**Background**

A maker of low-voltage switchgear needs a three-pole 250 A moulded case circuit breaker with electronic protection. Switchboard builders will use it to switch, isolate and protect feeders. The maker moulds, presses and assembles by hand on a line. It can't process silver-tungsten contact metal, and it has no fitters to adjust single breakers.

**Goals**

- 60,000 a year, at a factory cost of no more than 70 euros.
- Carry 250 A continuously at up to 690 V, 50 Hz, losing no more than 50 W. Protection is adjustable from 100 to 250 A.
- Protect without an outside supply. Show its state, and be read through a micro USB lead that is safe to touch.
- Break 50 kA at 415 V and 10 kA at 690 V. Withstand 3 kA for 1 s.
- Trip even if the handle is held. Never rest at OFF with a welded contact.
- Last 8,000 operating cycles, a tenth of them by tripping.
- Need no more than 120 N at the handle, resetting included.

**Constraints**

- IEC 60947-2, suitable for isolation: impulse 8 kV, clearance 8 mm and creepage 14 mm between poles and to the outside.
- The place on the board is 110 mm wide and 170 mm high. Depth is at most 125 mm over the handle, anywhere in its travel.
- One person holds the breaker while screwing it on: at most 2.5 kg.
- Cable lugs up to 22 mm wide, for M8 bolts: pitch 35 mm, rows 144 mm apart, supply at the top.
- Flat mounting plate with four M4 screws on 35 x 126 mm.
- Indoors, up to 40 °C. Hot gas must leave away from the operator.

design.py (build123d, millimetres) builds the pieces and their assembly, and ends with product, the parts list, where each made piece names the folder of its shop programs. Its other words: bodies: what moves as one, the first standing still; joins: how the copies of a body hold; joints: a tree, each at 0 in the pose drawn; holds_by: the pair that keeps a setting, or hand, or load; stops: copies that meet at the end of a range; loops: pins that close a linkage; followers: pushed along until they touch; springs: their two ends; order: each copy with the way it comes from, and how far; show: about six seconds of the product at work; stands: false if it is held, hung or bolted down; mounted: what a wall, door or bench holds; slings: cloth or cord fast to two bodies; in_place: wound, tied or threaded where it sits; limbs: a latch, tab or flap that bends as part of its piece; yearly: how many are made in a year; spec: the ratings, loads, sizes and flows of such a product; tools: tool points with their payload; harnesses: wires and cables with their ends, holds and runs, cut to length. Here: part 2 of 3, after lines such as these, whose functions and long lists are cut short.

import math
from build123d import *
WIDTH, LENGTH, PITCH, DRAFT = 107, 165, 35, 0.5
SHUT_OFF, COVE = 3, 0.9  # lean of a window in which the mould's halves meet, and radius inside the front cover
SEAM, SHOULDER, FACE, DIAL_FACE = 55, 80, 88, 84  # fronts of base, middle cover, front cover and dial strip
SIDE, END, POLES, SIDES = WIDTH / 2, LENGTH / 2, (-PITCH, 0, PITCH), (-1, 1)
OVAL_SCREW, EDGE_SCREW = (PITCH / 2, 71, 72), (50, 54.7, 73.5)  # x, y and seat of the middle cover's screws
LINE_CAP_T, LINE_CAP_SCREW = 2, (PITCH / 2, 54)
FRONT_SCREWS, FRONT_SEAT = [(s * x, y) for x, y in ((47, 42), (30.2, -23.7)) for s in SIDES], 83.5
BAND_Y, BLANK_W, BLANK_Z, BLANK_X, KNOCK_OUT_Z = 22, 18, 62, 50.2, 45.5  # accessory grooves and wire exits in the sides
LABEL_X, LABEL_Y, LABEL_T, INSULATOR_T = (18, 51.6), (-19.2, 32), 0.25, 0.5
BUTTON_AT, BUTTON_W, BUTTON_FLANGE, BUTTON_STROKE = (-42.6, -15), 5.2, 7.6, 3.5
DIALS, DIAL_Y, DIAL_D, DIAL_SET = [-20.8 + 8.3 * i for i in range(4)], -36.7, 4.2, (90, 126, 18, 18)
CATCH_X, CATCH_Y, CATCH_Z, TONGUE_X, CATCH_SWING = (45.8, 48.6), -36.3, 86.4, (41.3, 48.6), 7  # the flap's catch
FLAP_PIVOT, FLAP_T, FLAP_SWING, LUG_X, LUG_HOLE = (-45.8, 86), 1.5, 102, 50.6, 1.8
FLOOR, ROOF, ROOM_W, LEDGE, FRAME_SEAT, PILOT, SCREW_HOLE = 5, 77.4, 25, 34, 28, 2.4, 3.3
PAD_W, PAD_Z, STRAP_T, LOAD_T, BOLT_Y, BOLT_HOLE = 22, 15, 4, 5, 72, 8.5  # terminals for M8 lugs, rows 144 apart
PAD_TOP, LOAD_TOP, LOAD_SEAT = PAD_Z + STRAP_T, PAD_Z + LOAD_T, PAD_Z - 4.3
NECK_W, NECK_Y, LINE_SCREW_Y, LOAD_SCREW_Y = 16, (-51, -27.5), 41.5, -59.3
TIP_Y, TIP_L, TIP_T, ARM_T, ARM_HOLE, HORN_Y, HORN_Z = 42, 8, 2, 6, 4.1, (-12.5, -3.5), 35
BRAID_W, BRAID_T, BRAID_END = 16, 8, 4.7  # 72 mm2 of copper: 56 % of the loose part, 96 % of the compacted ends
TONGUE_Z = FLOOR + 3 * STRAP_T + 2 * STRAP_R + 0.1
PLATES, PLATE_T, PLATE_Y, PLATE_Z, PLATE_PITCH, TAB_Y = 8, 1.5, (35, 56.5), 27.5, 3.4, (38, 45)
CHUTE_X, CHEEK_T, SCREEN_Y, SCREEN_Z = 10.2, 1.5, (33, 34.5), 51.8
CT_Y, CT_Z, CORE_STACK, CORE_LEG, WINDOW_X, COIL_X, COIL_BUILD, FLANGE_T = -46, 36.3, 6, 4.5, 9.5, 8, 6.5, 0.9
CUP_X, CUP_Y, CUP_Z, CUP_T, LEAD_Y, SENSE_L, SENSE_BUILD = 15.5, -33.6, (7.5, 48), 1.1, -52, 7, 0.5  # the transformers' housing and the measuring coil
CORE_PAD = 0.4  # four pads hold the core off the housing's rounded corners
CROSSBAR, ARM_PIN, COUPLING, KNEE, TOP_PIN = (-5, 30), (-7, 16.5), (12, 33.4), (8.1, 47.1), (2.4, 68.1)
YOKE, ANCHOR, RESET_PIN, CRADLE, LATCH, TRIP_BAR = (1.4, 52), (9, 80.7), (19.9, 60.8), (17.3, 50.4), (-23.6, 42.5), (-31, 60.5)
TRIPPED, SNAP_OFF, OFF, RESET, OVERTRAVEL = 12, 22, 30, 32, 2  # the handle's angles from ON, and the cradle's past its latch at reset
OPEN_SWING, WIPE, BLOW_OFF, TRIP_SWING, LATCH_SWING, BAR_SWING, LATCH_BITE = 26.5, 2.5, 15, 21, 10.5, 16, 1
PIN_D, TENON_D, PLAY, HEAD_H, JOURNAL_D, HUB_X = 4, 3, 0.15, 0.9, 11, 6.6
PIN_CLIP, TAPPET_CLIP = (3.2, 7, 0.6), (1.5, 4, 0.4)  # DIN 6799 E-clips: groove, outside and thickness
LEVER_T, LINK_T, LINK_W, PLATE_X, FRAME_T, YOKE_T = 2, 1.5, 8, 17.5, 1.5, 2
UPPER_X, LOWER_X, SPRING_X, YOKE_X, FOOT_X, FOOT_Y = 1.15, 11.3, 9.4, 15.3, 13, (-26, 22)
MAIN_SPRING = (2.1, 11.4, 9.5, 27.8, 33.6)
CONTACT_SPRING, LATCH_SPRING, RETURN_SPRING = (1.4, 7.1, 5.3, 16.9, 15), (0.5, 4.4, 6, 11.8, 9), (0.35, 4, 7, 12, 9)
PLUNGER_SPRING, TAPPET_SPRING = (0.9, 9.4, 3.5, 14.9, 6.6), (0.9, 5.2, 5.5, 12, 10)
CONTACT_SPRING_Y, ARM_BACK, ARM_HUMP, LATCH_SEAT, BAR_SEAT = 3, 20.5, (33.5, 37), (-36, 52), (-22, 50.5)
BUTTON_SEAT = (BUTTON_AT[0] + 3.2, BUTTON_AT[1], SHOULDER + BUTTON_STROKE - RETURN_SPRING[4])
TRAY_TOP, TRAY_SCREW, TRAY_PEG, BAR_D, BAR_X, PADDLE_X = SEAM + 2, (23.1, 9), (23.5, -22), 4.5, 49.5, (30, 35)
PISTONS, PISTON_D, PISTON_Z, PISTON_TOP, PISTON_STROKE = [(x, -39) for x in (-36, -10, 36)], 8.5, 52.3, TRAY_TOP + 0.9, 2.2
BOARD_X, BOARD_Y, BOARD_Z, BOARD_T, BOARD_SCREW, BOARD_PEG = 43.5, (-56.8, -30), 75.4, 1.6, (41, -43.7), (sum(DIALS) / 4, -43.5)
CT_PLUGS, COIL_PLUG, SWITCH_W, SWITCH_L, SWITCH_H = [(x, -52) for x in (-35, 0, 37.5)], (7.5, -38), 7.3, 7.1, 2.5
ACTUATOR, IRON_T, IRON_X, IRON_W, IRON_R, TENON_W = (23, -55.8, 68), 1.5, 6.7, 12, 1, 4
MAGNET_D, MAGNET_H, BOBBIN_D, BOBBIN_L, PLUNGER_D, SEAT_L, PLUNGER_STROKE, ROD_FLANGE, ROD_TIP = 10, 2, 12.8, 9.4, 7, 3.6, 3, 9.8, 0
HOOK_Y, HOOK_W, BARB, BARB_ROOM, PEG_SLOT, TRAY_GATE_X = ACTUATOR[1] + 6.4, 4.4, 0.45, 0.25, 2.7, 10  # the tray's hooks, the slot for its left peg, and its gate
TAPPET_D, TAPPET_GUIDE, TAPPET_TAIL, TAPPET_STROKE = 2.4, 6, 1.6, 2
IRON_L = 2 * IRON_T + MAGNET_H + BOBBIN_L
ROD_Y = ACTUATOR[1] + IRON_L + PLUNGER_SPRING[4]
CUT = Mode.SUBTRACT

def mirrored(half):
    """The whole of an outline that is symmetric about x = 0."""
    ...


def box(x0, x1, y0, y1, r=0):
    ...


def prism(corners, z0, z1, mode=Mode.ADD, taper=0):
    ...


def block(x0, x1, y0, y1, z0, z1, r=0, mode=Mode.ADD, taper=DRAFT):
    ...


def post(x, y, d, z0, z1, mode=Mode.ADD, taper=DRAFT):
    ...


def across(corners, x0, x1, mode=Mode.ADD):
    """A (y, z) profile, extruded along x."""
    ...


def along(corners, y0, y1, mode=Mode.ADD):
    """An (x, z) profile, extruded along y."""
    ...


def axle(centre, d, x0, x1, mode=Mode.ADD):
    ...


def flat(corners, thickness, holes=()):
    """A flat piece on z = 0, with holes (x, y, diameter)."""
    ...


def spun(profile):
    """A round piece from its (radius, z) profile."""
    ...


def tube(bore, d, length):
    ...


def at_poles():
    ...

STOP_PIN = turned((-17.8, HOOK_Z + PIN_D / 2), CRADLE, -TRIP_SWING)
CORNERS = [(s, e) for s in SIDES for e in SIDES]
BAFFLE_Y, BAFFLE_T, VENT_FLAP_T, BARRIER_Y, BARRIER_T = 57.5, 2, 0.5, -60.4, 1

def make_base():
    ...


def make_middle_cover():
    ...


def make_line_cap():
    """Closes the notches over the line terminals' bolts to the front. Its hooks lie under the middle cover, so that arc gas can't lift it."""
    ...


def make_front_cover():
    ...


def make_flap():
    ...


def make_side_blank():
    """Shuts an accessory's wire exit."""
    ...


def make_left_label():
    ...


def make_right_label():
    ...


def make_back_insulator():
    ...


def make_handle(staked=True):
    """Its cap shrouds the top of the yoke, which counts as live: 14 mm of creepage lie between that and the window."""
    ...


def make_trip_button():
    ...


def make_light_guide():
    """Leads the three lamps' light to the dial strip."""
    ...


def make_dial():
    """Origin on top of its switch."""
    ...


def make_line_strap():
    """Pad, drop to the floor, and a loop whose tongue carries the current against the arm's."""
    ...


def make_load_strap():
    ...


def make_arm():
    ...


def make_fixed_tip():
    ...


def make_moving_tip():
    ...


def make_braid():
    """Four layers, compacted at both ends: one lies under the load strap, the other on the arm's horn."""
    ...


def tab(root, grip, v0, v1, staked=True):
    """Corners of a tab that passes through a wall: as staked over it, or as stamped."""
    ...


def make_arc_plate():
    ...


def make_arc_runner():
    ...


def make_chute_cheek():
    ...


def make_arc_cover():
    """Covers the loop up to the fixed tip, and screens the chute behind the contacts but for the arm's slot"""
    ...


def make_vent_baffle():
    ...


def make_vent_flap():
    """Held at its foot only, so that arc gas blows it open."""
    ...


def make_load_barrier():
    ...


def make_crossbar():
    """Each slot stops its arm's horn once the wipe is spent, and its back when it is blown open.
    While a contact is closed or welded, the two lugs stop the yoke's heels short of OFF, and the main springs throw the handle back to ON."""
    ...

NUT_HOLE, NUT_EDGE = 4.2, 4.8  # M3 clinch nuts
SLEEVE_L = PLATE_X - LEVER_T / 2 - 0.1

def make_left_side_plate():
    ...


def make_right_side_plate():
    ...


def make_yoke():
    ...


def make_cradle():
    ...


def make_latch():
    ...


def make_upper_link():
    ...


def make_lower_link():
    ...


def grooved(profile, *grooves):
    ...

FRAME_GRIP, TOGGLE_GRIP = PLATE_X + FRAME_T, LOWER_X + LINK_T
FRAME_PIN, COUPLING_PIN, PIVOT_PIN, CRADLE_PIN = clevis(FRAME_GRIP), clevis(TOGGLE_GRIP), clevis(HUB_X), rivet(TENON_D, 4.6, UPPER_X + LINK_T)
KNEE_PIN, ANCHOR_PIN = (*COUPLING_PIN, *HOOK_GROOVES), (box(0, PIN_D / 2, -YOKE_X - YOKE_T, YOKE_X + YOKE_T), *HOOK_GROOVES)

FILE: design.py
STUD_L = PLATE_X + FRAME_T - YOKE_X
YOKE_STUD = [(0, -STUD_L), (1.7, -STUD_L), (PIN_D / 2, 0.3 - STUD_L), (PIN_D / 2, 0), (3, 0), (3, 1.3, 0.3), (0, 1.3)]


def make_frame_pin():
    return grooved(*FRAME_PIN)


def make_knee_pin():
    return grooved(*KNEE_PIN)


def make_anchor_pin():
    return grooved(*ANCHOR_PIN)


def make_coupling_pin():
    return grooved(*COUPLING_PIN)


def make_arm_pin():
    return grooved(*PIVOT_PIN)


def make_cradle_pin():
    return spun(CRADLE_PIN)


def make_yoke_stud():
    return spun(YOKE_STUD)


def make_spacer_sleeve():
    return spun([(2.1, 0), (3.3, 0), (3.15, SLEEVE_L), (2.25, SLEEVE_L)])


def make_spring(wire, outside, coils, free, fitted):
    return tube(outside - 2 * wire, outside, fitted)


# ---------------------------------------------------------------- trip unit

CORE_Z = (PAD_Z - 1.5 - CORE_LEG, CT_Z + CORE_LEG / 2)
CUP_DEEP, LEAD_SLOT = CUP_Y - CT_Y + CORE_STACK / 2 + CORE_PAD, box(-1.4, 1.4, CUP_Y - LEAD_Y - 1.4, CUP_Y - LEAD_Y + 1.4)


def make_core_half():
    x, (z0, z1) = WINDOW_X + CORE_LEG, CORE_Z
    return flat([(0, z0), (x, z0, 1.5), (x, z1, 1.5), (0, z1), (0, z1 - CORE_LEG), (WINDOW_X, z1 - CORE_LEG), (WINDOW_X, z0 + CORE_LEG), (0, z0 + CORE_LEG)], CORE_STACK)


def round_core(more, r):
    return box(-CORE_STACK / 2 - more, CORE_STACK / 2 + more, -CORE_LEG / 2 - more, CORE_LEG / 2 + more, r)


def make_ct_bobbin():
    with BuildPart() as bobbin:
        prism(round_core(COIL_BUILD + 1.5, 4), -COIL_X - FLANGE_T, COIL_X + FLANGE_T)
        across([(-11, -COIL_X - 0.12), (0, -COIL_X), (11, -COIL_X - 0.12), (11, COIL_X + 0.12), (0, COIL_X), (-11, COIL_X + 0.12)], -20, 20, CUT)
        prism(round_core(1.1, 1), -COIL_X - FLANGE_T, COIL_X + FLANGE_T)
        fillet(bobbin.edges(Select.NEW), FLANGE_T / 2)
        for s in SIDES:
            prism(round_core(0.2, 0.4), s * (COIL_X + FLANGE_T), 0, CUT, DRAFT)
    return bobbin.part


def make_ct_winding():
    end = COIL_X + FLANGE_T / 2
    with BuildPart() as winding:
        prism(round_core(1.1 + COIL_BUILD, 1 + COIL_BUILD), -end, end)
        prism(round_core(0.6, 0), -end, end, CUT)
        add(make_ct_bobbin(), mode=CUT)
    return winding.part


def round_strap(more, r):
    return box(-NECK_W / 2 - more, NECK_W / 2 + more, -LOAD_T / 2 - more, LOAD_T / 2 + more, r)


def make_sense_former():
    with BuildPart() as former:
        for z in (SENSE_BUILD, SENSE_L - SENSE_BUILD):
            prism(round_strap(6 - SENSE_BUILD, 5), SENSE_L / 2, z, taper=DRAFT)
            prism(round_strap(1.5 + SENSE_BUILD, 1.5), SENSE_L / 2, z, CUT, -DRAFT)
    return former.part


def make_sense_winding():
    """An air-cored (Rogowski) coil measures the current and cannot saturate: 0.25 mV an ampere at 50 Hz. The iron core only feeds the board."""
    with BuildPart() as winding:
        prism(round_strap(6, 5 + SENSE_BUILD), 0, SENSE_L)
        prism(round_strap(1.5, 1.5 - SENSE_BUILD), 0, SENSE_L, CUT)
        add(make_sense_former(), mode=CUT)
        block(2, 3.5, LOAD_T / 2 + 3, LOAD_T / 2 + 4.5, SENSE_L / 2, SENSE_L, mode=CUT, taper=0)  # its leads come out here
    return winding.part


def cup(less):
    """The transformer's housing, or with less all round its room. Its z runs from the mouth toward the load end."""
    top, floor, bay_x, bay_y = CUP_Z[1] - less, CUP_DEEP + CUP_T - less, 10.4, 24.3
    with BuildPart() as shape:
        for x, y, deep in ((CUP_X, CUP_Z[0], floor), (bay_x, bay_y, floor + COIL_BUILD + 1.7)):  # round the core, and a deeper bay for its coil
            block(less - x, x - less, y + less, top, 0, deep)
        fillet(shape.edges().filter_by(Axis.Z, tolerance=1).filter_by_position(Axis.Y, 0, CT_Z), 2 - less)
        step = shape.faces().filter_by(Plane.XY).sort_by(Axis.Z)[1]
        fillet([e for e in step.edges() if abs(e.center().X) < bay_x and e.center().Y > bay_y], CUP_T / 2 + less)
        rims = shape.faces().filter_by(Plane.XY).edges() + shape.faces().sort_by(Axis.Y)[-1].edges()
        fillet([e for e in rims if e.center().Z > 1], 1.5 * CUP_T - less)
        with Locations((0, PAD_Z + LOAD_T / 2)):
            prism(round_strap(0.1 + less, 0.1 + less), 0, CUP_DEEP + CUP_T, CUT, -DRAFT)
        if less:  # root of the tunnel, and the core's pads
            fillet(shape.faces().filter_by(Plane.XY).sort_by(Axis.Z)[1].inner_wires()[0].edges(), CUP_T / 2)
            with Locations((0, sum(CORE_Z) / 2)), GridLocations(2 * WINDOW_X + CORE_LEG + 1, CORE_Z[1] - CORE_Z[0] - CORE_LEG, 2, 2):
                post(0, 0, 2, floor, floor - CORE_PAD, CUT, 30)
    return shape.part


def make_ct_housing():
    """Cup and tunnel are one wall; with the potting it shuts core and windings off from the pole, as reinforced insulation for the service port."""
    with BuildPart() as housing:
        add(cup(0))
        add(cup(CUP_T), mode=CUT)
        along(LEAD_SLOT, CUP_Z[1] - 2, CUP_Z[1], CUT)
    return housing.part


def in_cup():
    """Places of the two core halves, the supply coil and the measuring coil."""
    middle = Pos(0, 0, CUP_Y - CT_Y)
    halves = [middle * Rot(0, turn, 0) * Pos(0, 0, -CORE_STACK / 2) for turn in (180, 0)]
    return halves, middle * Pos(0, CT_Z) * Rot(0, 90, 0), middle * Pos(0, PAD_Z + LOAD_T / 2, -CORE_STACK / 2 - SENSE_L)


def make_ct_potting():
    """Drawn mouth upward, as it is poured."""
    halves, coil, sense = in_cup()
    with BuildPart() as potting:
        add(cup(CUP_T))
        for piece in [*[half * make_core_half() for half in halves], coil * make_ct_bobbin(), coil * make_ct_winding(), sense * make_sense_winding(), sense * make_sense_former()]:
            add(piece, mode=CUT)
        along(LEAD_SLOT, CT_Z + COIL_BUILD, CUP_Z[1], CUT)  # filled by the leads
    return potting.part.rotate(Axis.Y, 180)


TRAY_PLATE = mirrored([(43.9, -57.2, 1), (43.9, -49.2), (51.2, -49.2, 1), (51.2, -10, 1), (26, -10), (26, 12.5, 1), (20.5, 12.5, 1), (20.5, -27.6), (7, -27.6), (7, -26.5)])


def tray_wells():
    x, y = BUTTON_AT
    with BuildPart() as wells:
        block(x - 3.4, x + 3.4, -28, y + 1.8, TRAY_TOP, 54)  # room for the trip bar's paddle
        post(x, BAR_SEAT[0], 4.5, 54, BAR_SEAT[1])
        block(-2.45, 2.45, LATCH_SEAT[0] - 0.05, -24, TRAY_TOP, LATCH_SEAT[1] - 2.45)
        block(-4, 4, -25.3, -23, LATCH_SEAT[1] - 2.45, TRAY_TOP, mode=CUT, taper=SHUT_OFF)
        with Locations(*PISTONS):  # cylinders, each with a port to its pole
            post(0, 0, PISTON_D + 0.3, TRAY_TOP, PISTON_Z)
            post(0, 0, PISTON_D - 1.5, PISTON_Z, PISTON_Z - 1.3, taper=0)
    return wells.part


def hook_windows():
    """Under the barbs that clip the actuator."""
    (x, _, z), wide, half = ACTUATOR, IRON_X + IRON_T, HOOK_W / 2 + 0.9
    with BuildPart() as windows:
        for s in SIDES:
            block(x + s * (wide - 2.7), x + s * (wide + 1.1), HOOK_Y - half, HOOK_Y + half, SEAM, z + IRON_W / 2 + BARB_ROOM, taper=SHUT_OFF)
    return windows.part


def make_tray():
    x, y, z = ACTUATOR
    wide, top = IRON_X + IRON_T, BOARD_Z - 0.15
    hook = [(wide - BARB, TRAY_TOP), (wide - BARB, top - 0.8), (wide, top), (wide + 1.1, top), (wide + 2.2, TRAY_TOP)]  # with a lead-in of 30 degrees
    with BuildPart() as tray:
        prism(TRAY_PLATE, SEAM, TRAY_TOP)
        block(BUTTON_AT[0] - 5, BUTTON_AT[0] + 5, -29.5, -11.8, SEAM, 52.5, taper=0)
        post(BUTTON_AT[0], BAR_SEAT[0], 7.6, 52.5, BAR_SEAT[1] - 1.5)
        block(-4.2, 4.2, LATCH_SEAT[0] - 1.5, -29.7, SEAM, LATCH_SEAT[1] - 3.8)
        with Locations(*PISTONS):
            post(0, 0, PISTON_D + 2.8, SEAM, PISTON_Z - 1.3)
        with at_poles():
            block(-CUP_X - 0.3, CUP_X + 0.3, -45.9, -44.3, SEAM, CUP_Z[1] + 0.1)  # keeps arc gas from the leads' notch
        for s in SIDES:
            block(s * (LEVER_T / 2 + 0.4), s * 4.2, -30, -16.2, SEAM, 49)  # fork that keeps cradle and latch in line
            block(s * 22, s * 25, CROSSBAR[0] - 5.8, CROSSBAR[0] + 5.8, SEAM, CROSSBAR[1] + 3)  # caps the journal
            axle(CROSSBAR, JOURNAL_D + 0.3, s * 21, s * 26, CUT)
            post(s * TRAY_PEG[0], TRAY_PEG[1], 2.1, SEAM, SEAM - 2.5, taper=0)
            post(s * TRAY_SCREW[0], TRAY_SCREW[1], SCREW_HOLE, SEAM, TRAY_TOP, CUT, 0)
            for x0 in (2.3, 46.3):
                block(s * x0, s * (x0 + 3), TRIP_BAR[0] - 4.2, TRIP_BAR[0] + 4.2, TRAY_TOP, TRIP_BAR[1] + 2)
            post(s * BOARD_SCREW[0], BOARD_SCREW[1], 4.8, TRAY_TOP, BOARD_Z)
            post(s * BOARD_SCREW[0], BOARD_SCREW[1], 1.85, BOARD_Z, BOARD_Z - 14, CUT)
            with BuildPart():
                block(x, x + s * 2 * wide, HOOK_Y - HOOK_W / 2, HOOK_Y + HOOK_W / 2, TRAY_TOP, top)
                along([(x + s * u, v) for u, v in hook], y, y + IRON_L, Mode.INTERSECT)
        across([(TRIP_BAR[0] - 2.35, TRIP_BAR[1] - 2.35, 2.3), (TRIP_BAR[0] + 2.35, TRIP_BAR[1] - 2.35, 2.3), (TRIP_BAR[0] + 2.45, 64), (TRIP_BAR[0] - 2.45, 64)], -SIDE, SIDE, CUT)
        post(BOARD_PEG[0], BOARD_PEG[1] - 3.6, 3.2, TRAY_TOP, BOARD_Z)
        for y0, y1, y2, wall in ((y - 1.4, y, y + 3, z + 2), (y + IRON_L + 1.4, y + IRON_L, y + IRON_L - 3, z - 3)):
            for s in SIDES:
                block(x + s * 4.8, x + s * wide, y0, y1, TRAY_TOP, wall)
                block(x + s * (wide - 1.8), x + s * wide, y0, y2, TRAY_TOP, z - IRON_W / 2)
        block(20.9, 25.7, ROD_TIP - 4, ROD_TIP + PLUNGER_STROKE + 2, TRAY_TOP, z - 2.9)  # guides the push rod's tongue and stops it
        block(x - 1.05, x + 1.05, ROD_TIP - 6, ROD_TIP + PLUNGER_STROKE, z - 2.9, z - 4.3, mode=CUT, taper=0)
        add([tray_wells(), hook_windows()], mode=CUT)
        with Locations(*CT_PLUGS):  # notches for the transformers' leads
            block(-3.5, 3.5, -10, 4, SEAM, TRAY_TOP, 1.5, CUT, 0)
    return tray.part


def make_trip_bar():
    y, z = TRIP_BAR
    with BuildPart() as bar:
        axle(TRIP_BAR, BAR_D, -BAR_X, BAR_X)
        across([(y, z - 2), (y + 7.2, z - 1.6), (y + 7.5, z), (y + 7.42, z + LATCH_BITE), (y + 3, z), (y, z)], -2, 2)  # nose that holds the latch
        block(BUTTON_AT[0] - 3, BUTTON_AT[0] + 3, y, BUTTON_AT[1] + 1.2, z - 1, z + 1, taper=0)
        post(BUTTON_AT[0], BAR_SEAT[0], 2.4, z - 1, z - 2.5, taper=0)
        block(ACTUATOR[0] - 8.2, ACTUATOR[0] - 5.2, y - 1.45, y + 1.3, z, ACTUATOR[2] + 3)
        for x, end in PISTONS:
            block(x - 2, x + 2, end - 2, y, z - 1, z + 1, taper=0)
        for s in SIDES:  # paddles for accessory releases; they also stop the bar on the tray
            block(s * PADDLE_X[0], s * PADDLE_X[1], y, y + 9.2, z - 1, z + 1, taper=0)
    return bar.part


def make_piston():
    """Arc pressure in its pole is to turn the trip bar, so that a blown-open arm trips the breaker without the electronics.
    At 2 bar it pushes with 11 N; it isn't yet sized to the force that frees the loaded latch."""
    with BuildPart() as piston:
        post(0, 0, PISTON_D, PISTON_TOP, PISTON_Z)
        post(0, 0, 2.4, PISTON_TOP, TRIP_BAR[1] - 1.1, taper=0)
        fillet(piston.edges().sort_by(Axis.Z)[-1], 0.8)
        post(0, 0, PISTON_D - 2.4, PISTON_Z, PISTON_TOP - 1.4, CUT)
    return piston.part


def make_actuator_frame(staked=True):
    """The actuator's pieces lie along z, from the back of this frame. Its tenons are staked over the end plate."""
    x = IRON_X + IRON_T
    with BuildPart() as frame:
        along(mirrored([(IRON_X, IRON_T, IRON_R), (IRON_X, IRON_L - IRON_T), (x, IRON_L - IRON_T), (x, 0, IRON_R + IRON_T)]), -IRON_W / 2, IRON_W / 2)
        for s in SIDES:
            across([(y, z) for z, y in tab(IRON_L - IRON_T, IRON_T, -TENON_W / 2, TENON_W / 2, staked)], s * IRON_X, s * x)
    return frame.part


END_NOTCH = [(IRON_X + IRON_T, IRON_W / 2, 0.6), (IRON_X + IRON_T, TENON_W / 2 + 0.1), (IRON_X - 0.05, TENON_W / 2 + 0.1)]
END_PLATE, END_PLATE_HOLES = mirrored([(c[0], -c[1], *c[2:]) for c in END_NOTCH] + END_NOTCH[::-1]), [(0, 0, PLUNGER_D + 0.25)]
PLUNGER_L = ROD_Y - ACTUATOR[1] - IRON_T - MAGNET_H - SEAT_L
PLUNGER = [(0, 0), (PLUNGER_D / 2, 0, 0.3), (PLUNGER_D / 2, PLUNGER_L, 0.3), (2, PLUNGER_L), (2, PLUNGER_L + 4, 0.3), (0, PLUNGER_L + 4)]
SEAT = [(0, 0), (PLUNGER_D / 2, 0, 0.3), (PLUNGER_D / 2, SEAT_L, 0.3), (0, SEAT_L)]
ROD_L, TAPPET_L, TAPPET_GROOVE = ROD_TIP - ROD_Y, TAPPET_GUIDE + TAPPET_SPRING[4], (TAPPET_CLIP[0], -TAPPET_CLIP[2], 0.05)  # the tappet's origin is at its clip's face
CLIP_WINDOW = (ROD_L - TAPPET_GUIDE - TAPPET_TAIL - TAPPET_STROKE, ROD_L - TAPPET_GUIDE)
TAPPET = [(0, -TAPPET_TAIL), (TAPPET_D / 2, -TAPPET_TAIL, 0.2), (TAPPET_D / 2, TAPPET_L), (2.5, TAPPET_L), (2.5, TAPPET_L + 1.3, 0.3), (0, TAPPET_L + 1.3)]


def make_end_plate():
    return flat(END_PLATE, IRON_T, END_PLATE_HOLES)


def make_plunger():
    return spun(PLUNGER)


def make_plunger_seat():
    return spun(SEAT)


def make_trip_bobbin():
    r, bore, barrel = BOBBIN_D / 2, PLUNGER_D / 2 + 0.1, PLUNGER_D / 2 + 1
    return spun([(bore, 0), (r, 0), (r, 0.9), (barrel, 0.9), (barrel, BOBBIN_L - 0.9), (r, BOBBIN_L - 0.9), (r, BOBBIN_L), (bore + 0.1, BOBBIN_L)])


def make_trip_coil():
    return tube(PLUNGER_D + 2, BOBBIN_D - 0.2, BOBBIN_L - 1.8)


def make_push_rod():
    """Insulates the plunger from the mechanism. Its ear turns the trip bar, and its tip carries the tappet."""
    with BuildPart() as rod:
        post(0, 0, ROD_FLANGE, 0, 1.5, taper=0)
        block(-8, -1.5, -4, -1, 0, 1.7, taper=0)
        post(0, 0, 6.6, 1.5, 6)
        prism(mirrored([(2.2, -3.7), (2.2, 3), (1.2, 3), (1.2, 4.3)]), 1.5, ROD_L, taper=DRAFT)
        post(0, 0, 3.97, 0, 4.3, CUT, 0)
        post(0, 0, TAPPET_D + 0.25, ROD_L, CLIP_WINDOW[1], CUT, 0)
        across(box(-2.15, 2.15, *CLIP_WINDOW), -3, 3, CUT)
    return rod.part


def make_tappet():
    """The reset pin pushes it back. Its spring, stronger than the plunger's, seats the plunger and then takes up the overtravel."""
    return grooved(TAPPET, TAPPET_GROOVE)


BOARD = box(-BOARD_X, BOARD_X, *BOARD_Y)
BOARD_HOLES = [(s * BOARD_SCREW[0], BOARD_SCREW[1], 2.4) for s in SIDES] + [(*BOARD_PEG, 2.5)]


def make_board():
    return flat(BOARD, BOARD_T, BOARD_HOLES)


# ---------------------------------------------------------------- bought parts


def make_dial_switch():
    with BuildPart() as switch:
        block(-SWITCH_W / 2, SWITCH_W / 2, -SWITCH_L / 2, SWITCH_L / 2, 0, SWITCH_H, taper=0)
        post(0, 0, 4.5, 0.6, SWITCH_H, CUT, 0)
    return switch.part


def make_dial_switch_rotor():
    with BuildPart() as rotor:
        post(0, 0, 4.4, 0.6, SWITCH_H, taper=0)
        block(-1.3, 1.3, -0.5, 0.5, SWITCH_H, SWITCH_H - 1.3, mode=CUT, taper=0)
    return rotor.part


def make_pan_screw(d, length, head_d, head_h, point=0):
    tip = [(0.1 * d, -length), (d / 2, point - length)] if point else [(0.4 * d, -length), (d / 2, 0.1 * d - length)]
    with BuildPart() as screw:
        add(spun([(0, -length), *tip, (d / 2, 0), (head_d / 2, 0), (head_d / 2, head_h, head_h / 2), (0, head_h)]))
        with PolarLocations(0, 2, angular_range=180):
            block(-0.28 * head_d, 0.28 * head_d, -0.12 * d, 0.12 * d, head_h, 0.4 * head_h, mode=CUT, taper=0)
    return screw.part


def make_socket_screw(profile, top, key, depth):
    with BuildPart() as screw:
        add(spun(profile))
        with BuildSketch(Plane.XY.offset(top)):
            RegularPolygon(key / 2, 6, major_radius=False)
        extrude(amount=-depth, mode=CUT)
    return screw.part


def make_nut():
    with BuildPart() as nut:
        with BuildSketch():
            RegularPolygon(13 / 2, 6, major_radius=False)
            Circle(4, mode=CUT)
        extrude(amount=6.8)
    return nut.part


def make_clinch_nut():
    return spun([(1.5, -0.9), (NUT_HOLE / 2, -0.9), (NUT_HOLE / 2, 0), (3.15, 0), (3.15, 1.5), (1.5, 1.5)])


def make_clip(groove, outside, thickness):
    with BuildPart() as clip:
        add(tube(groove, outside, thickness))
        block(0, outside, -0.42 * groove, 0.42 * groove, 0, thickness, mode=CUT, taper=0)
    return clip.part


def make_dowel(length):
    return spun([(0, 0), (1.6, 0), (PIN_D / 2, 0.4), (PIN_D / 2, length - 0.4), (1.6, length), (0, length)])


# ---------------------------------------------------------------- assembly

UP = Pos(0, 0, END) * Rot(90, 0, 0)  # stands the breaker on its load end


def place(x=0, y=0, z=0):
    return UP * Pos(x, y, z)


def behind(x, y, z):
    return place(x, y, z) * Rot(180, 0, 0)


def edgewise(x, point=(0, 0), angle=0):
    """Puts a piece's own x and y on y and z, and its z along x."""
    return UP * Plane.YZ.offset(x).location * Pos(*point) * Rot(0, 0, angle)


def crosswise(x, y, z=0):
    """Puts a piece's own y on z, and its z toward the load end."""
    return place(x, y, z) * Rot(90, 0, 0)


def in_actuator(z):
    return place(*ACTUATOR) * Rot(-90, 0, 0) * Pos(0, 0, z)


def heading(a, b):
    return math.degrees(math.atan2(b[1] - a[1], b[0] - a[0]))


if __name__ == "__main__":
    terminals = [(x, y, z) for y, z in ((BOLT_Y, PAD_TOP), (-BOLT_Y, LOAD_TOP)) for x in POLES]
    feet = [(s * FOOT_X, y) for s in SIDES for y in FOOT_Y]
    switch_z, pole_face = BOARD_Z + BOARD_T, IRON_T + MAGNET_H
    line_strap, load_strap, arm, fixed_tip, moving_tip = make_line_strap(), make_load_strap(), make_arm(), make_fixed_tip(), make_moving_tip()
    braid, arc_plate, arc_runner, cheek, blank = make_braid(), make_arc_plate(), make_arc_runner(), make_chute_cheek(), make_side_blank()
    baffle, vent_flap, barrier, arc_cover, piston = make_vent_baffle(), make_vent_flap(), make_load_barrier(), make_arc_cover(), make_piston()
    core, bobbin, winding, dial, switch, rotor = make_core_half(), make_ct_bobbin(), make_ct_winding(), make_dial(), make_dial_switch(), make_dial_switch_rotor()
    upper_link, lower_link, frame_pin, stud = make_upper_link(), make_lower_link(), make_frame_pin(), make_yoke_stud()
    main_spring, contact_spring, return_spring = make_spring(*MAIN_SPRING), make_spring(*CONTACT_SPRING), make_spring(*RETURN_SPRING)
    housing, potting, former, sense_winding, sleeve = make_ct_housing(), make_ct_potting(), make_sense_former(), make_sense_winding(), make_spacer_sleeve()
    cups, (halves, coil, sense) = [crosswise(x, CUP_Y) for x in POLES], in_cup()
    nut, washer, lock_washer, arm_pin = make_nut(), tube(8.4, 16, 1.6), tube(8.1, 12.7, 2), make_arm_pin()
    clinch_nut, clip, frame_washer, load_washer = make_clinch_nut(), make_clip(*PIN_CLIP), tube(3.1, 5.6, 1), tube(4.1, 7, 1.2)
    bolt = make_socket_screw([(0, -20), (3.4, -20), (4, -19.4), (4, 0), (6.5, 0), (6.5, 8, 0.8), (0, 8)], 8, 6, 4.4)
    line_screw = make_socket_screw([(0, -8), (1.6, -8), (2, -7.6), (2, -2.48), (4.48, 0), (0, 0)], 0, 2.5, 1.7)
    load_screw, frame_screw = make_pan_screw(4, 10, 8, 3.1), make_pan_screw(3, 10, 5.6, 2.4)
    long_screw, short_screw, board_screw = make_pan_screw(2.9, 32, 5.5, 2.4, 2.3), make_pan_screw(2.9, 9.5, 5.5, 2.4, 2.3), make_pan_screw(2.2, 6.5, 4.2, 1.8, 1.8)
    assembly = Compound(children=[
        UP * make_base(),  # Base-1
        UP * make_middle_cover(),  # Middle cover-1
        UP * make_front_cover(),  # Front cover-1
        UP * make_line_cap(),  # Line cap-1
        UP * make_flap(),  # Flap-1
        UP * make_light_guide(),  # Light guide-1
        UP * make_handle(),  # Handle-1
        place(*BUTTON_AT) * make_trip_button(),  # Trip button-1
        place(z=FACE - LABEL_T) * make_left_label(),  # Left label-1
        place(z=FACE - LABEL_T) * make_right_label(),  # Right label-1
        place(z=0.2) * make_back_insulator(),  # Back insulator-1
        *[place(z=BLANK_Z) * Rot(0, 0, turn) * Plane.YZ.offset(BLANK_X).location * blank for turn in (180, 0)],  # Side blank
        *[place(s * x, e * y, z) * long_screw for x, y, z in (OVAL_SCREW, EDGE_SCREW) for s, e in CORNERS],  # Cover screw
        *[place(x, y, FRONT_SEAT) * short_screw for x, y in FRONT_SCREWS],  # Front screw
        *[place(s * LINE_CAP_SCREW[0], LINE_CAP_SCREW[1], SHOULDER + LINE_CAP_T) * short_screw for s in SIDES],  # Cap screw
        *[place(x, y, PAD_Z - 6.8) * nut for x, y, z in terminals],  # Terminal nut
        *[place(x, y, z) * washer for x, y, z in terminals],  # Terminal washer
        *[place(x, y, z + 1.6) * lock_washer for x, y, z in terminals],  # Lock washer
        *[place(x, y, z + 3.6) * bolt for x, y, z in terminals],  # Terminal bolt
        *[place(x) * line_strap for x in POLES],  # Line strap
        *[behind(x, LINE_SCREW_Y, 1) * line_screw for x in POLES],  # Line screw
        *[place(x, TIP_Y, TONGUE_Z) * fixed_tip for x in POLES],  # Fixed tip
        *[place(x, 0, TONGUE_Z) * arc_runner for x in POLES],  # Arc runner
        *[place(x, TIP_Y, TONGUE_Z + TIP_T) * moving_tip for x in POLES],  # Moving tip
        *[edgewise(x - ARM_T / 2) * arm for x in POLES],  # Arm
        *[edgewise(x - BRAID_W / 2) * braid for x in POLES],  # Braid
        *[place(x, 0, PAD_Z) * load_strap for x in POLES],  # Load strap
        *[behind(x, LOAD_SCREW_Y, LOAD_SEAT) * load_washer for x in POLES],  # Load washer
        *[behind(x, LOAD_SCREW_Y, LOAD_SEAT - 1.2) * load_screw for x in POLES],  # Load screw
        *[place(x, 0, PLATE_Z + i * PLATE_PITCH) * arc_plate for x in POLES for i in range(PLATES)],  # Arc plate
        *[edgewise(x + dx) * cheek for x in POLES for dx in (-CHUTE_X - CHEEK_T, CHUTE_X)],  # Chute cheek
        *[place(x) * arc_cover for x in POLES],  # Arc cover
        *[crosswise(x, BAFFLE_Y + BAFFLE_T, PAD_TOP) * baffle for x in POLES],  # Vent baffle
        *[crosswise(x, BAFFLE_Y + BAFFLE_T + VENT_FLAP_T, PAD_TOP) * vent_flap for x in POLES],  # Vent flap
        *[crosswise(x, BARRIER_Y + BARRIER_T, LOAD_TOP) * barrier for x in POLES],  # Load barrier
        UP * make_crossbar(),  # Crossbar-1
        *[edgewise(x, ARM_PIN) * arm_pin for x in POLES],  # Arm pin
        *[edgewise(x + HUB_X, ARM_PIN, 90) * clip for x in POLES],  # Arm clip
        *[place(x, CONTACT_SPRING_Y, ARM_BACK) * contact_spring for x in POLES],  # Contact spring
        UP * make_left_side_plate(),  # Left side plate-1
        UP * make_right_side_plate(),  # Right side plate-1
        *[place(x, y, LEDGE + FRAME_T) * clinch_nut for x, y in feet],  # Frame nut
        *[behind(x, y, FRAME_SEAT) * frame_washer for x, y in feet],  # Frame washer
        *[behind(x, y, FRAME_SEAT - 1) * frame_screw for x, y in feet],  # Frame screw
        *[edgewise(0, p) * frame_pin for p in (CRADLE, LATCH, STOP_PIN)],  # Frame pin
        *[edgewise(x, p) * sleeve for x in (-PLATE_X, PLATE_X - SLEEVE_L) for p in (CRADLE, LATCH)],  # Spacer sleeve
        edgewise(-LEVER_T / 2) * make_cradle(),  # Cradle-1
        edgewise(-LEVER_T / 2) * make_latch(),  # Latch-1
        *[edgewise(x, KNEE, heading(KNEE, TOP_PIN)) * upper_link for x in (-UPPER_X - LINK_T, UPPER_X)],  # Upper link
        *[edgewise(x, COUPLING, heading(COUPLING, KNEE)) * lower_link for x in (-LOWER_X - LINK_T, LOWER_X)],  # Lower link
        edgewise(0, TOP_PIN) * make_cradle_pin(),  # Cradle pin-1
        edgewise(0, KNEE) * make_knee_pin(),  # Knee pin-1
        edgewise(0, COUPLING) * make_coupling_pin(),  # Coupling pin-1
        *[edgewise(FRAME_GRIP, p, 90) * clip for p in (CRADLE, LATCH, STOP_PIN)],  # Frame clip
        *[edgewise(TOGGLE_GRIP, p, 90) * clip for p in (KNEE, COUPLING)],  # Toggle clip
        UP * make_yoke(),  # Yoke-1
        edgewise(0, ANCHOR) * make_anchor_pin(),  # Anchor pin-1
        *[place(s * (PLATE_X + FRAME_T), *YOKE) * Rot(0, s * 90, 0) * stud for s in SIDES],  # Yoke stud
        edgewise(-20, RESET_PIN) * make_dowel(45),  # Reset pin-1
        *[place(s * SPRING_X, *KNEE) * Rot(heading(KNEE, ANCHOR) - 90, 0, 0) * main_spring for s in SIDES],  # Main spring
        *[mouth * housing for mouth in cups],  # CT housing
        *[mouth * half * core for mouth in cups for half in halves],  # Core half
        *[mouth * coil * bobbin for mouth in cups],  # CT bobbin
        *[mouth * coil * winding for mouth in cups],  # CT winding
        *[mouth * sense * former for mouth in cups],  # Sense former
        *[mouth * sense * sense_winding for mouth in cups],  # Sense winding
        *[mouth * Rot(0, 180, 0) * potting for mouth in cups],  # CT potting
        UP * make_tray(),  # Tray-1
        *[place(s * TRAY_SCREW[0], TRAY_SCREW[1], TRAY_TOP) * short_screw for s in SIDES],  # Tray screw
        UP * make_trip_bar(),  # Trip bar-1
        *[place(x, y) * piston for x, y in PISTONS],  # Piston
        place(0, *LATCH_SEAT) * Rot(-90, 0, 0) * make_spring(*LATCH_SPRING),  # Latch spring-1
        *[place(*seat) * return_spring for seat in ((BUTTON_AT[0], *BAR_SEAT), BUTTON_SEAT)],  # Return spring
        in_actuator(0) * make_actuator_frame(),  # Actuator frame-1
        in_actuator(IRON_T) * spun(box(0, MAGNET_D / 2, 0, MAGNET_H)),  # Magnet-1
        in_actuator(pole_face) * make_plunger_seat(),  # Plunger seat-1
        in_actuator(pole_face) * make_trip_bobbin(),  # Trip bobbin-1
        in_actuator(pole_face + 0.9) * make_trip_coil(),  # Trip coil-1
        in_actuator(IRON_L - IRON_T) * make_end_plate(),  # End plate-1
        in_actuator(pole_face + SEAT_L) * make_plunger(),  # Plunger-1
        in_actuator(IRON_L) * make_spring(*PLUNGER_SPRING),  # Plunger spring-1
        in_actuator(ROD_Y - ACTUATOR[1]) * make_push_rod(),  # Push rod-1
        in_actuator(ROD_TIP - ACTUATOR[1]) * make_spring(*TAPPET_SPRING),  # Tappet spring-1
        in_actuator(ROD_TIP - ACTUATOR[1] - TAPPET_GUIDE) * make_tappet(),  # Tappet-1
        in_actuator(ROD_TIP - ACTUATOR[1] - TAPPET_GUIDE - TAPPET_CLIP[2]) * make_clip(*TAPPET_CLIP),  # Tappet clip-1
        place(z=BOARD_Z) * make_board(),  # Board-1
        *[place(x, y, switch_z) * board_screw for x, y, d in BOARD_HOLES[:2]],  # Board screw
        *[place(x, DIAL_Y, switch_z) * switch for x in DIALS],  # Dial switch
        *[place(x, DIAL_Y, switch_z) * Rot(0, 0, a) * rotor for x, a in zip(DIALS, DIAL_SET)],  # Dial switch rotor
        *[place(x, DIAL_Y, switch_z + SWITCH_H) * Rot(0, 0, a) * dial for x, a in zip(DIALS, DIAL_SET)],  # Dial
    ])


def at(x, y, z):
    return [x, -z, y + END]


def copies(name, count):
    return [f"{name}-{i + 1}" for i in range(count)]


def made(material, finish, *names, **more):
    return {n: {"folder": n.lower().replace(" ", "_"), "material": material, "finish": finish, **more} for n in names}


def hinge(name, on, point, x=0, **more):
    return {"name": name, "type": "hinge", "on": on, "moves": name, "at": at(x, *point), "axis": RIGHT, **more}


def put(way, *names, travel=100):
    return {"put": list(names), "from": way, "travel": travel}


def work(seconds, crossbar=0, cradle=0, **joints):
    return {"move": {"crossbar": crossbar, "cradle": cradle, **joints}, "seconds": seconds}


def lead(name, coil, start, out, socket, way, nets, colour, **plug):
    """A coil's leads, with a plug for the board. nets: the amperes of each."""
    return {"name": name, "after": "@electronics",
            "ends": {"coil": {"on": coil, "by": "lead", "at": at(*start), "out": out, "row": RIGHT}, "plug": {"board": "Board-1", "ref": socket, "keyed": f"{colour} wires", **plug}},
            "runs": [["coil", *way, "plug"]],
            "wires": [[net, f"coil.{pin}", f"plug.{pin}", f"AWG26 {colour}", round(amps, 3)] for pin, (net, amps) in enumerate(nets.items(), 1)]}

FRONT, BACK, RIGHT, LEFT, TOP, BOTTOM = [0, -1, 0], [0, 1, 0], [1, 0, 0], [-1, 0, 0], [0, 0, 1], [0, 0, -1]
GREY, GREEN, BLACK, N3 = "#41464e plastic", "#10d2a0 plastic", "black plastic", (1, 2, 3)
BLACK_SCREW, SPRING_WASHER = {"finish": "blackened steel"}, {"material": "spring steel", "finish": "zinc steel"}

product = {
    "name": "Three-pole 250 A electronic moulded case circuit breaker",
    "yearly": 60000,
    "stands": False,
    "mounted": ["Base-1"],
    "pieces": {
        **made("BMC", "#35373b plastic", "Base", "Crossbar"),
        **made("BMC", GREY, "Middle cover"),
        **made("PA6-GF30 V0", GREY, "Front cover", "Line cap", "Side blank"),
        **made("PC", "clear", "Flap", "Light guide"),
        **made("PA6-GF30 V0", GREEN, "Handle", set=True),
        **made("PC V0", GREEN, "Dial"),
        **made("PC V0", "#e8222c plastic", "Trip button"),
        **made("polyester film", "#454a52 plastic", "Left label", "Right label"),
        **made("polyester film", BLACK, "Back insulator"),
        **made("PA6-GF30 V0", BLACK, "Tray", "Arc cover", "Spacer sleeve", "CT housing", "Piston"),
        **made("melamine", "#d8d2c0 plastic", "Chute cheek"),
        **made("cast epoxy", BLACK, "CT potting"),
        **made("PBT-GF30 V0", "#e6dfc8 plastic", "Trip bar", "Push rod", "CT bobbin", "Sense former", "Trip bobbin"),
        **made("vulcanised fibre", "#a8452f plastic", "Vent baffle", "Load barrier"),
        **made("aramid paper", "white plastic", "Vent flap"),
        **made("copper ETP", "silver", "Line strap", "Load strap", "Arm"),
        **made("silver contact AgSnO2", "silver", "Fixed tip", "Moving tip"),  # the grade that welds least, for want of silver-tungsten
        **made("steel DC01", "zinc steel", "Arc runner", "End plate"),
        **made("steel DC01", "zinc steel", "Arc plate", "Actuator frame", set=True),
        **made("structural steel S355", "zinc steel", "Left side plate", "Right side plate", "Yoke", "Upper link", "Lower link"),
        **made("case-hardening steel 16MnCr5", "blackened steel", "Cradle", "Latch"),
        **made("bolt steel 23MnB4", "zinc steel", "Frame pin", "Knee pin", "Anchor pin", "Coupling pin", "Arm pin"),
        **made("bolt steel 23MnB4", "zinc steel", "Cradle pin", set=True),
        **made("cold-heading steel C10C", "zinc steel", "Yoke stud", "Plunger", "Plunger seat", "Tappet"),
        **made("spring steel", "steel", "Main spring", "Contact spring", "Latch spring", "Return spring", "Plunger spring", "Tappet spring"),
        **made("grain-oriented electrical steel", "steel", "Core half"),
        **made("copper winding", "copper", "CT winding", "Sense winding", "Trip coil"),
        **made("FR4", "green", "Board"),
        "Braid": {"bought": "flexible copper braid 72 mm2, four layers of 16 x 2, compacted ends", "material": "braided copper rope", "finish": "copper"},
        "Dial switch": {"bought": "rotary coded switch, BCD, 10 detents, 7 mm", "material": "PBT-GF30", "finish": BLACK},
        "Dial switch rotor": {"bought": "rotary coded switch, BCD, 10 detents, 7 mm", "material": "PBT-GF30", "finish": "white plastic"},
        "Lock washer": {"bought": "spring lock washer M8, DIN 7980, square section, 8.1 x 12.7 x 2", **SPRING_WASHER},
        "Load washer": {"bought": "spring lock washer M4, DIN 7980, square section, 4.1 x 7 x 1.2", **SPRING_WASHER},
        "Frame washer": {"bought": "spring lock washer M3, DIN 7980, square section, 3.1 x 5.6 x 1", **SPRING_WASHER},
        "Terminal bolt": {"bought": "ISO4762 M8x20", "finish": "zinc steel"},
        "Terminal washer": {"bought": "ISO7089 M8"},
        "Terminal nut": {"bought": "ISO4032 M8"},
        "Line screw": {"bought": "ISO10642 M4x8"},
        "Load screw": {"bought": "ISO7045 M4x10"},
        "Frame screw": {"bought": "ISO7045 M3x10"},
        "Frame nut": {"bought": "CLINCH M3"},
        "Frame clip": {"bought": "DIN6799 3.2"},
        "Toggle clip": {"bought": "DIN6799 3.2"},
        "Arm clip": {"bought": "DIN6799 3.2"},
        "Tappet clip": {"bought": "DIN6799 1.5"},
        "Cover screw": {"bought": "TAPPING 2.9x32", **BLACK_SCREW},
        "Front screw": {"bought": "TAPPING 2.9x9.5", **BLACK_SCREW},
        "Tray screw": {"bought": "TAPPING 2.9x9.5", **BLACK_SCREW},
        "Cap screw": {"bought": "TAPPING 2.9x9.5", **BLACK_SCREW},
        "Board screw": {"bought": "TAPPING 2.2x6.5"},
        "Reset pin": {"bought": "hardened dowel pin 4 m6 x 45, steel, ISO 8734", "material": "bearing steel 100Cr6", "finish": "steel"},
        "Magnet": {"bought": "MAGNET 10x2"},
    },
    "bodies": {
        "case": ["Base-1"],
        "handle": ["Yoke-1", "Handle-1", "Reset pin-1", "Anchor pin-1"],
        "cradle": ["Cradle-1"],
        "upper links": copies("Upper link", 2) + ["Cradle pin-1"],
        "lower links": copies("Lower link", 2) + copies("Toggle clip", 2) + ["Knee pin-1", "Coupling pin-1"],
        "crossbar": ["Crossbar-1"] + copies("Arm pin", 3) + copies("Arm clip", 3),
        **{f"arm {i}": [f"Arm-{i}", f"Moving tip-{i}"] for i in N3},
        "latch": ["Latch-1"],
        "trip bar": ["Trip bar-1"],
        **{f"piston {i}": [f"Piston-{i}"] for i in N3},
        "button": ["Trip button-1"],
        "plunger": ["Plunger-1", "Push rod-1"],
        "tappet": ["Tappet-1", "Tappet clip-1"],
        "flap": ["Flap-1"],
        **{f"dial {i}": [f"Dial-{i}", f"Dial switch rotor-{i}"] for i in range(1, 5)},
    },
    "joins": [
        # tips, runners and the braids' compacted ends on the arms are resistance brazed with silver alloy, not soft soldered
        *[[f"{a}-{i}", f"{b}-{i}", "solder"] for i in N3 for a, b in (("Fixed tip", "Line strap"), ("Arc runner", "Line strap"), ("Moving tip", "Arm"), ("Braid", "Arm"))],
        *[[f"Braid-{i}", f"Load strap-{i}", "weld"] for i in N3],  # ultrasonically, so that the transformer beside it stays cool
        *[[f"Arc plate-{PLATES * i - n}", f"Chute cheek-{2 * i - k}", "stake"] for i in N3 for k in (0, 1) for n in range(PLATES)],
        *[[f"Core half-{2 * i - 1}", f"Core half-{2 * i}", "glue"] for i in N3],
        *[[f"{a}-{i}", f"{b}-{i}", "glue"] for i in N3 for a, b in (("CT winding", "CT bobbin"), ("Sense winding", "Sense former"))],  # the resin soaks in
        *[[f"CT potting-{i}", n, "glue"] for i in N3 for n in (f"CT housing-{i}", f"Core half-{2 * i}", f"CT winding-{i}", f"Sense winding-{i}")],
        *[[f"Line screw-{i}", f"Line strap-{i}", "glue"] for i in N3],  # thread lock
        *[[f"Frame nut-{i}", f"{side} side plate-1", "press"] for i, side in enumerate(("Left", "Left", "Right", "Right"), 1)],  # clinched
        *[["Cradle pin-1", link, "stake"] for link in copies("Upper link", 2)],
        ["Yoke stud-1", "Left side plate-1", "press"], ["Yoke stud-2", "Right side plate-1", "press"], ["Push rod-1", "Plunger-1", "press"],  # on knurls
        ["Reset pin-1", "Yoke-1", "press"], ["Handle-1", "Yoke-1", "stake"],
        ["Magnet-1", "Actuator frame-1", "magnet"], ["Plunger seat-1", "Magnet-1", "magnet"],
        ["Trip coil-1", "Trip bobbin-1", "glue"],  # wound tight between the flanges, its last turn stuck down
        ["Actuator frame-1", "End plate-1", "stake"], ["Actuator frame-1", "Tray-1", "snap"],
        *[[f"Dial switch-{i}", "Board-1", "solder"] for i in range(1, 5)],
        *[[f"Dial-{i}", f"Dial switch rotor-{i}", "press"] for i in range(1, 5)],  # a blade in a slot; the cover keeps it in
        ["Light guide-1", "Front cover-1", "press"],  # a light push fit; the board keeps it in
        ["Flap-1", "Front cover-1", "snap"],
        ["Left label-1", "Front cover-1", "glue"], ["Right label-1", "Front cover-1", "glue"], ["Back insulator-1", "Base-1", "glue"],
    ],
    "joints": [
        # The main springs hold the handle at ON, TRIPPED or OFF; from OFF to RESET it is pushed, and springs back. Its reset pin
        # drives the cradle, and the crossbar follows the toggle: neither is set by hand
        hinge("handle", "case", YOKE, range=[0, RESET], after={"crossbar": OPEN_SWING, "cradle": OVERTRAVEL}),
        hinge("crossbar", "case", CROSSBAR, range=[0, OPEN_SWING], after={"handle": SNAP_OFF, "cradle": 0}),
        hinge("cradle", "case", CRADLE, range=[-TRIP_SWING, OVERTRAVEL], after={"button": BUTTON_STROKE, "latch": LATCH_SWING, "handle": TRIPPED, "crossbar": OPEN_SWING}),
        hinge("upper links", "cradle", TOP_PIN),
        hinge("lower links", "upper links", KNEE),
        *[hinge(f"arm {i}", "crossbar", ARM_PIN, x, range=[-WIPE, BLOW_OFF]) for i, x in zip(N3, POLES)],
        # The cradle throws the latch back once the trip bar lets go; in the reset's overtravel the latch also leans 3 degrees forward
        hinge("latch", "case", LATCH, range=[0, LATCH_SWING], after={"button": BUTTON_STROKE}),
        hinge("trip bar", "case", TRIP_BAR, range=[-BAR_SWING, 0]),
        {"name": "button", "type": "slide", "on": "case", "moves": "button", "at": at(*BUTTON_AT, FACE), "axis": BACK, "range": [0, BUTTON_STROKE]},
        *[{"name": f"piston {i}", "type": "slide", "on": "case", "moves": f"piston {i}", "at": at(x, y, TRAY_TOP), "axis": FRONT, "range": [0, PISTON_STROKE], "holds_by": "load"}
          for i, (x, y) in zip(N3, PISTONS)],
        # The magnet holds the plunger on its seat, against its spring, until the coil is pulsed
        {"name": "plunger", "type": "slide", "on": "case", "moves": "plunger", "at": at(*ACTUATOR), "axis": TOP, "range": [0, PLUNGER_STROKE]},
        {"name": "tappet", "type": "slide", "on": "plunger", "moves": "tappet", "at": at(ACTUATOR[0], ROD_TIP, ACTUATOR[2]), "axis": BOTTOM, "range": [0, TAPPET_STROKE]},
        hinge("flap", "case", FLAP_PIVOT, range=[0, FLAP_SWING], after={"catch": -CATCH_SWING}, holds_by=["Flap-1", "Front cover-1"]),
        *[{"name": f"dial {i}", "type": "hinge", "on": "case", "moves": f"dial {i}", "at": at(x, DIAL_Y, DIAL_FACE), "axis": FRONT,
           "holds_by": [f"Dial switch-{i}", f"Dial switch rotor-{i}"]} for i, x in enumerate(DIALS, 1)],
    ],
    "limbs": [{"name": "catch", "of": "Flap-1", "box": [[TONGUE_X[0], CATCH_Y - 1.2, DIAL_FACE], [TONGUE_X[1] + 0.1, CATCH_Y + 0.1, CATCH_Z + 0.05]],
               "at": at(TONGUE_X[0], CATCH_Y - 0.55, CATCH_Z - 0.8), "axis": FRONT, "range": [-CATCH_SWING, 0]}],
    "loops": [{"between": ["lower links", "crossbar"], "at": at(0, *COUPLING), "axis": RIGHT}],
    "stops": [
        {"joint": "handle", "at": 0, "between": ["Reset pin-1", "Right side plate-1"]},
        {"joint": "handle", "at": RESET, "between": ["Yoke-1", "Frame pin-3"]},
        {"joint": "crossbar", "at": 0, "between": ["Knee pin-1", "Cradle-1"]},
        {"joint": "crossbar", "at": OPEN_SWING, "between": ["Arm-2", "Middle cover-1"]},
        {"joint": "cradle", "at": -TRIP_SWING, "between": ["Cradle-1", "Frame pin-3"]},
        {"joint": "button", "at": BUTTON_STROKE, "between": ["Trip button-1", "Middle cover-1"]},
        {"joint": "trip bar", "at": -BAR_SWING, "between": ["Trip bar-1", "Tray-1"]},
        *[{"joint": f"piston {i}", "at": 0, "between": [f"Piston-{i}", "Tray-1"]} for i in N3],
        *[{"joint": f"arm {i}", "at": BLOW_OFF, "between": [f"Arm-{i}", "Crossbar-1"]} for i in N3],
        {"joint": "flap", "at": FLAP_SWING, "between": ["Flap-1", "Front cover-1"]},
        {"joint": "plunger", "at": 0, "between": ["Plunger-1", "Plunger seat-1"]},
        {"joint": "plunger", "at": PLUNGER_STROKE, "between": ["Push rod-1", "Tray-1"]},
        {"joint": "tappet", "at": 0, "between": ["Tappet clip-1", "Push rod-1"]},
        {"joint": "tappet", "at": TAPPET_STROKE, "between": ["Tappet-1", "Push rod-1"]},
    ],
    "followers": [
        *[{"joint": f"arm {i}", "between": [f"Moving tip-{i}", f"Fixed tip-{i}"], "toward": -1} for i in N3],
        {"joint": "trip bar", "between": ["Trip bar-1", "Trip button-1", "Push rod-1", "Latch-1", *copies("Piston", 3)], "toward": 1},
        {"joint": "tappet", "between": ["Tappet-1", "Reset pin-1"], "toward": -1},
    ],
    "springs": [
        *[{"copy": f"Main spring-{i}", "from": ["lower links", at(s * SPRING_X, *KNEE)], "to": ["handle", at(s * SPRING_X, *ANCHOR)]} for i, s in enumerate(SIDES, 1)],
        *[{"copy": f"Contact spring-{i}", "from": [f"arm {i}", at(x, CONTACT_SPRING_Y, ARM_BACK)], "to": ["crossbar", at(x, CONTACT_SPRING_Y, ARM_BACK + CONTACT_SPRING[4])]} for i, x in zip(N3, POLES)],
        {"copy": "Latch spring-1", "from": ["case", at(0, *LATCH_SEAT)], "to": ["latch", at(0, LATCH_SEAT[0] + LATCH_SPRING[4], LATCH_SEAT[1])]},
        {"copy": "Return spring-1", "from": ["case", at(BUTTON_AT[0], *BAR_SEAT)], "to": ["trip bar", at(BUTTON_AT[0], BAR_SEAT[0], BAR_SEAT[1] + RETURN_SPRING[4])]},
        {"copy": "Return spring-2", "from": ["case", at(*BUTTON_SEAT)], "to": ["button", at(*BUTTON_SEAT[:2], BUTTON_SEAT[2] + RETURN_SPRING[4])]},
        {"copy": "Plunger spring-1", "from": ["case", at(ACTUATOR[0], ACTUATOR[1] + IRON_L, ACTUATOR[2])], "to": ["plunger", at(ACTUATOR[0], ROD_Y, ACTUATOR[2])]},
        {"copy": "Tappet spring-1", "from": ["plunger", at(ACTUATOR[0], ROD_TIP, ACTUATOR[2])], "to": ["tappet", at(ACTUATOR[0], ROD_TIP + TAPPET_SPRING[4], ACTUATOR[2])]},
    ],
    "slings": [[f"Braid-{i}", "case", f"arm {i}"] for i in N3],
    "order": [
        *[{"group": f"line {i}", "steps": [{"put": [f"Line strap-{i}"]}, put(FRONT, f"Fixed tip-{i}", f"Arc runner-{i}")]} for i in N3],
        *[{"group": f"supply {i}", "steps": [{"put": [f"CT bobbin-{i}"]}, {"put": [f"CT winding-{i}"], "in_place": "wound"}, put(LEFT, f"Core half-{2 * i - 1}"), put(RIGHT, f"Core half-{2 * i}")]} for i in N3],
        *[{"group": f"sensor {i}", "steps": [{"put": [f"Sense former-{i}"]}, {"put": [f"Sense winding-{i}"], "in_place": "wound"}]} for i in N3],
        *[{"group": f"transformer {i}", "steps": [{"put": [f"CT housing-{i}"]}, put(TOP, f"@supply {i}"), put(TOP, f"@sensor {i}"), {"put": [f"CT potting-{i}"], "in_place": "poured"}]} for i in N3],
        *[{"group": f"{side} side", "steps": [{"put": [f"{side} side plate-1"]}, put(FRONT, f"Frame nut-{i}", f"Frame nut-{i + 1}")]} for side, i in (("Left", 1), ("Right", 3))],
        *[{"group": f"moving {i}", "steps": [{"put": [f"Arm-{i}"]}, put(BACK, f"Moving tip-{i}"), put(BOTTOM, f"Braid-{i}")]} for i in N3],
        *[{"group": f"pole {i}", "steps": [{"put": [f"Load strap-{i}"]}, put(TOP, f"@transformer {i}"), put(TOP, f"@moving {i}")]} for i in N3],
        *[{"group": f"chute {i}", "steps": [{"put": [f"Chute cheek-{2 * i - 1}"]}, put(RIGHT, *[f"Arc plate-{PLATES * i - n}" for n in range(PLATES)]), put(RIGHT, f"Chute cheek-{2 * i}")]} for i in N3],
        {"group": "toggle", "steps": [{"put": ["Cradle-1"]}, put(LEFT, "Upper link-1"), put(RIGHT, "Upper link-2"), put(LEFT, "Cradle pin-1"),
                                      put(LEFT, "Lower link-1"), put(RIGHT, "Lower link-2"), put(LEFT, "Knee pin-1"), put(BACK, "Toggle clip-1")]},
        # The main springs hang on the anchor pin as it is laid in the yoke; their lower hooks are pulled over the knee pin last, with the cradle tripped
        {"group": "lever", "steps": [{"put": ["Yoke-1"]}, put(FRONT, "Anchor pin-1"), put(BACK, *copies("Main spring", 2)), put(FRONT, "Handle-1")]},
        {"group": "mechanism", "steps": [{"put": ["@Left side"]}, put(LEFT, *copies("Frame pin", 2)), put(RIGHT, "Spacer sleeve-1", "Spacer sleeve-2"), put(RIGHT, "@toggle"), put(RIGHT, "Latch-1"),
                                         put(RIGHT, "Spacer sleeve-3", "Spacer sleeve-4"), put(RIGHT, "@Right side"), put(BACK, *copies("Frame clip", 2)),
                                         put(FRONT, "@lever"), put(LEFT, "Yoke stud-1"), put(RIGHT, "Yoke stud-2"), put(RIGHT, "Reset pin-1"), put(LEFT, "Frame pin-3"), put(BACK, "Frame clip-3")]},
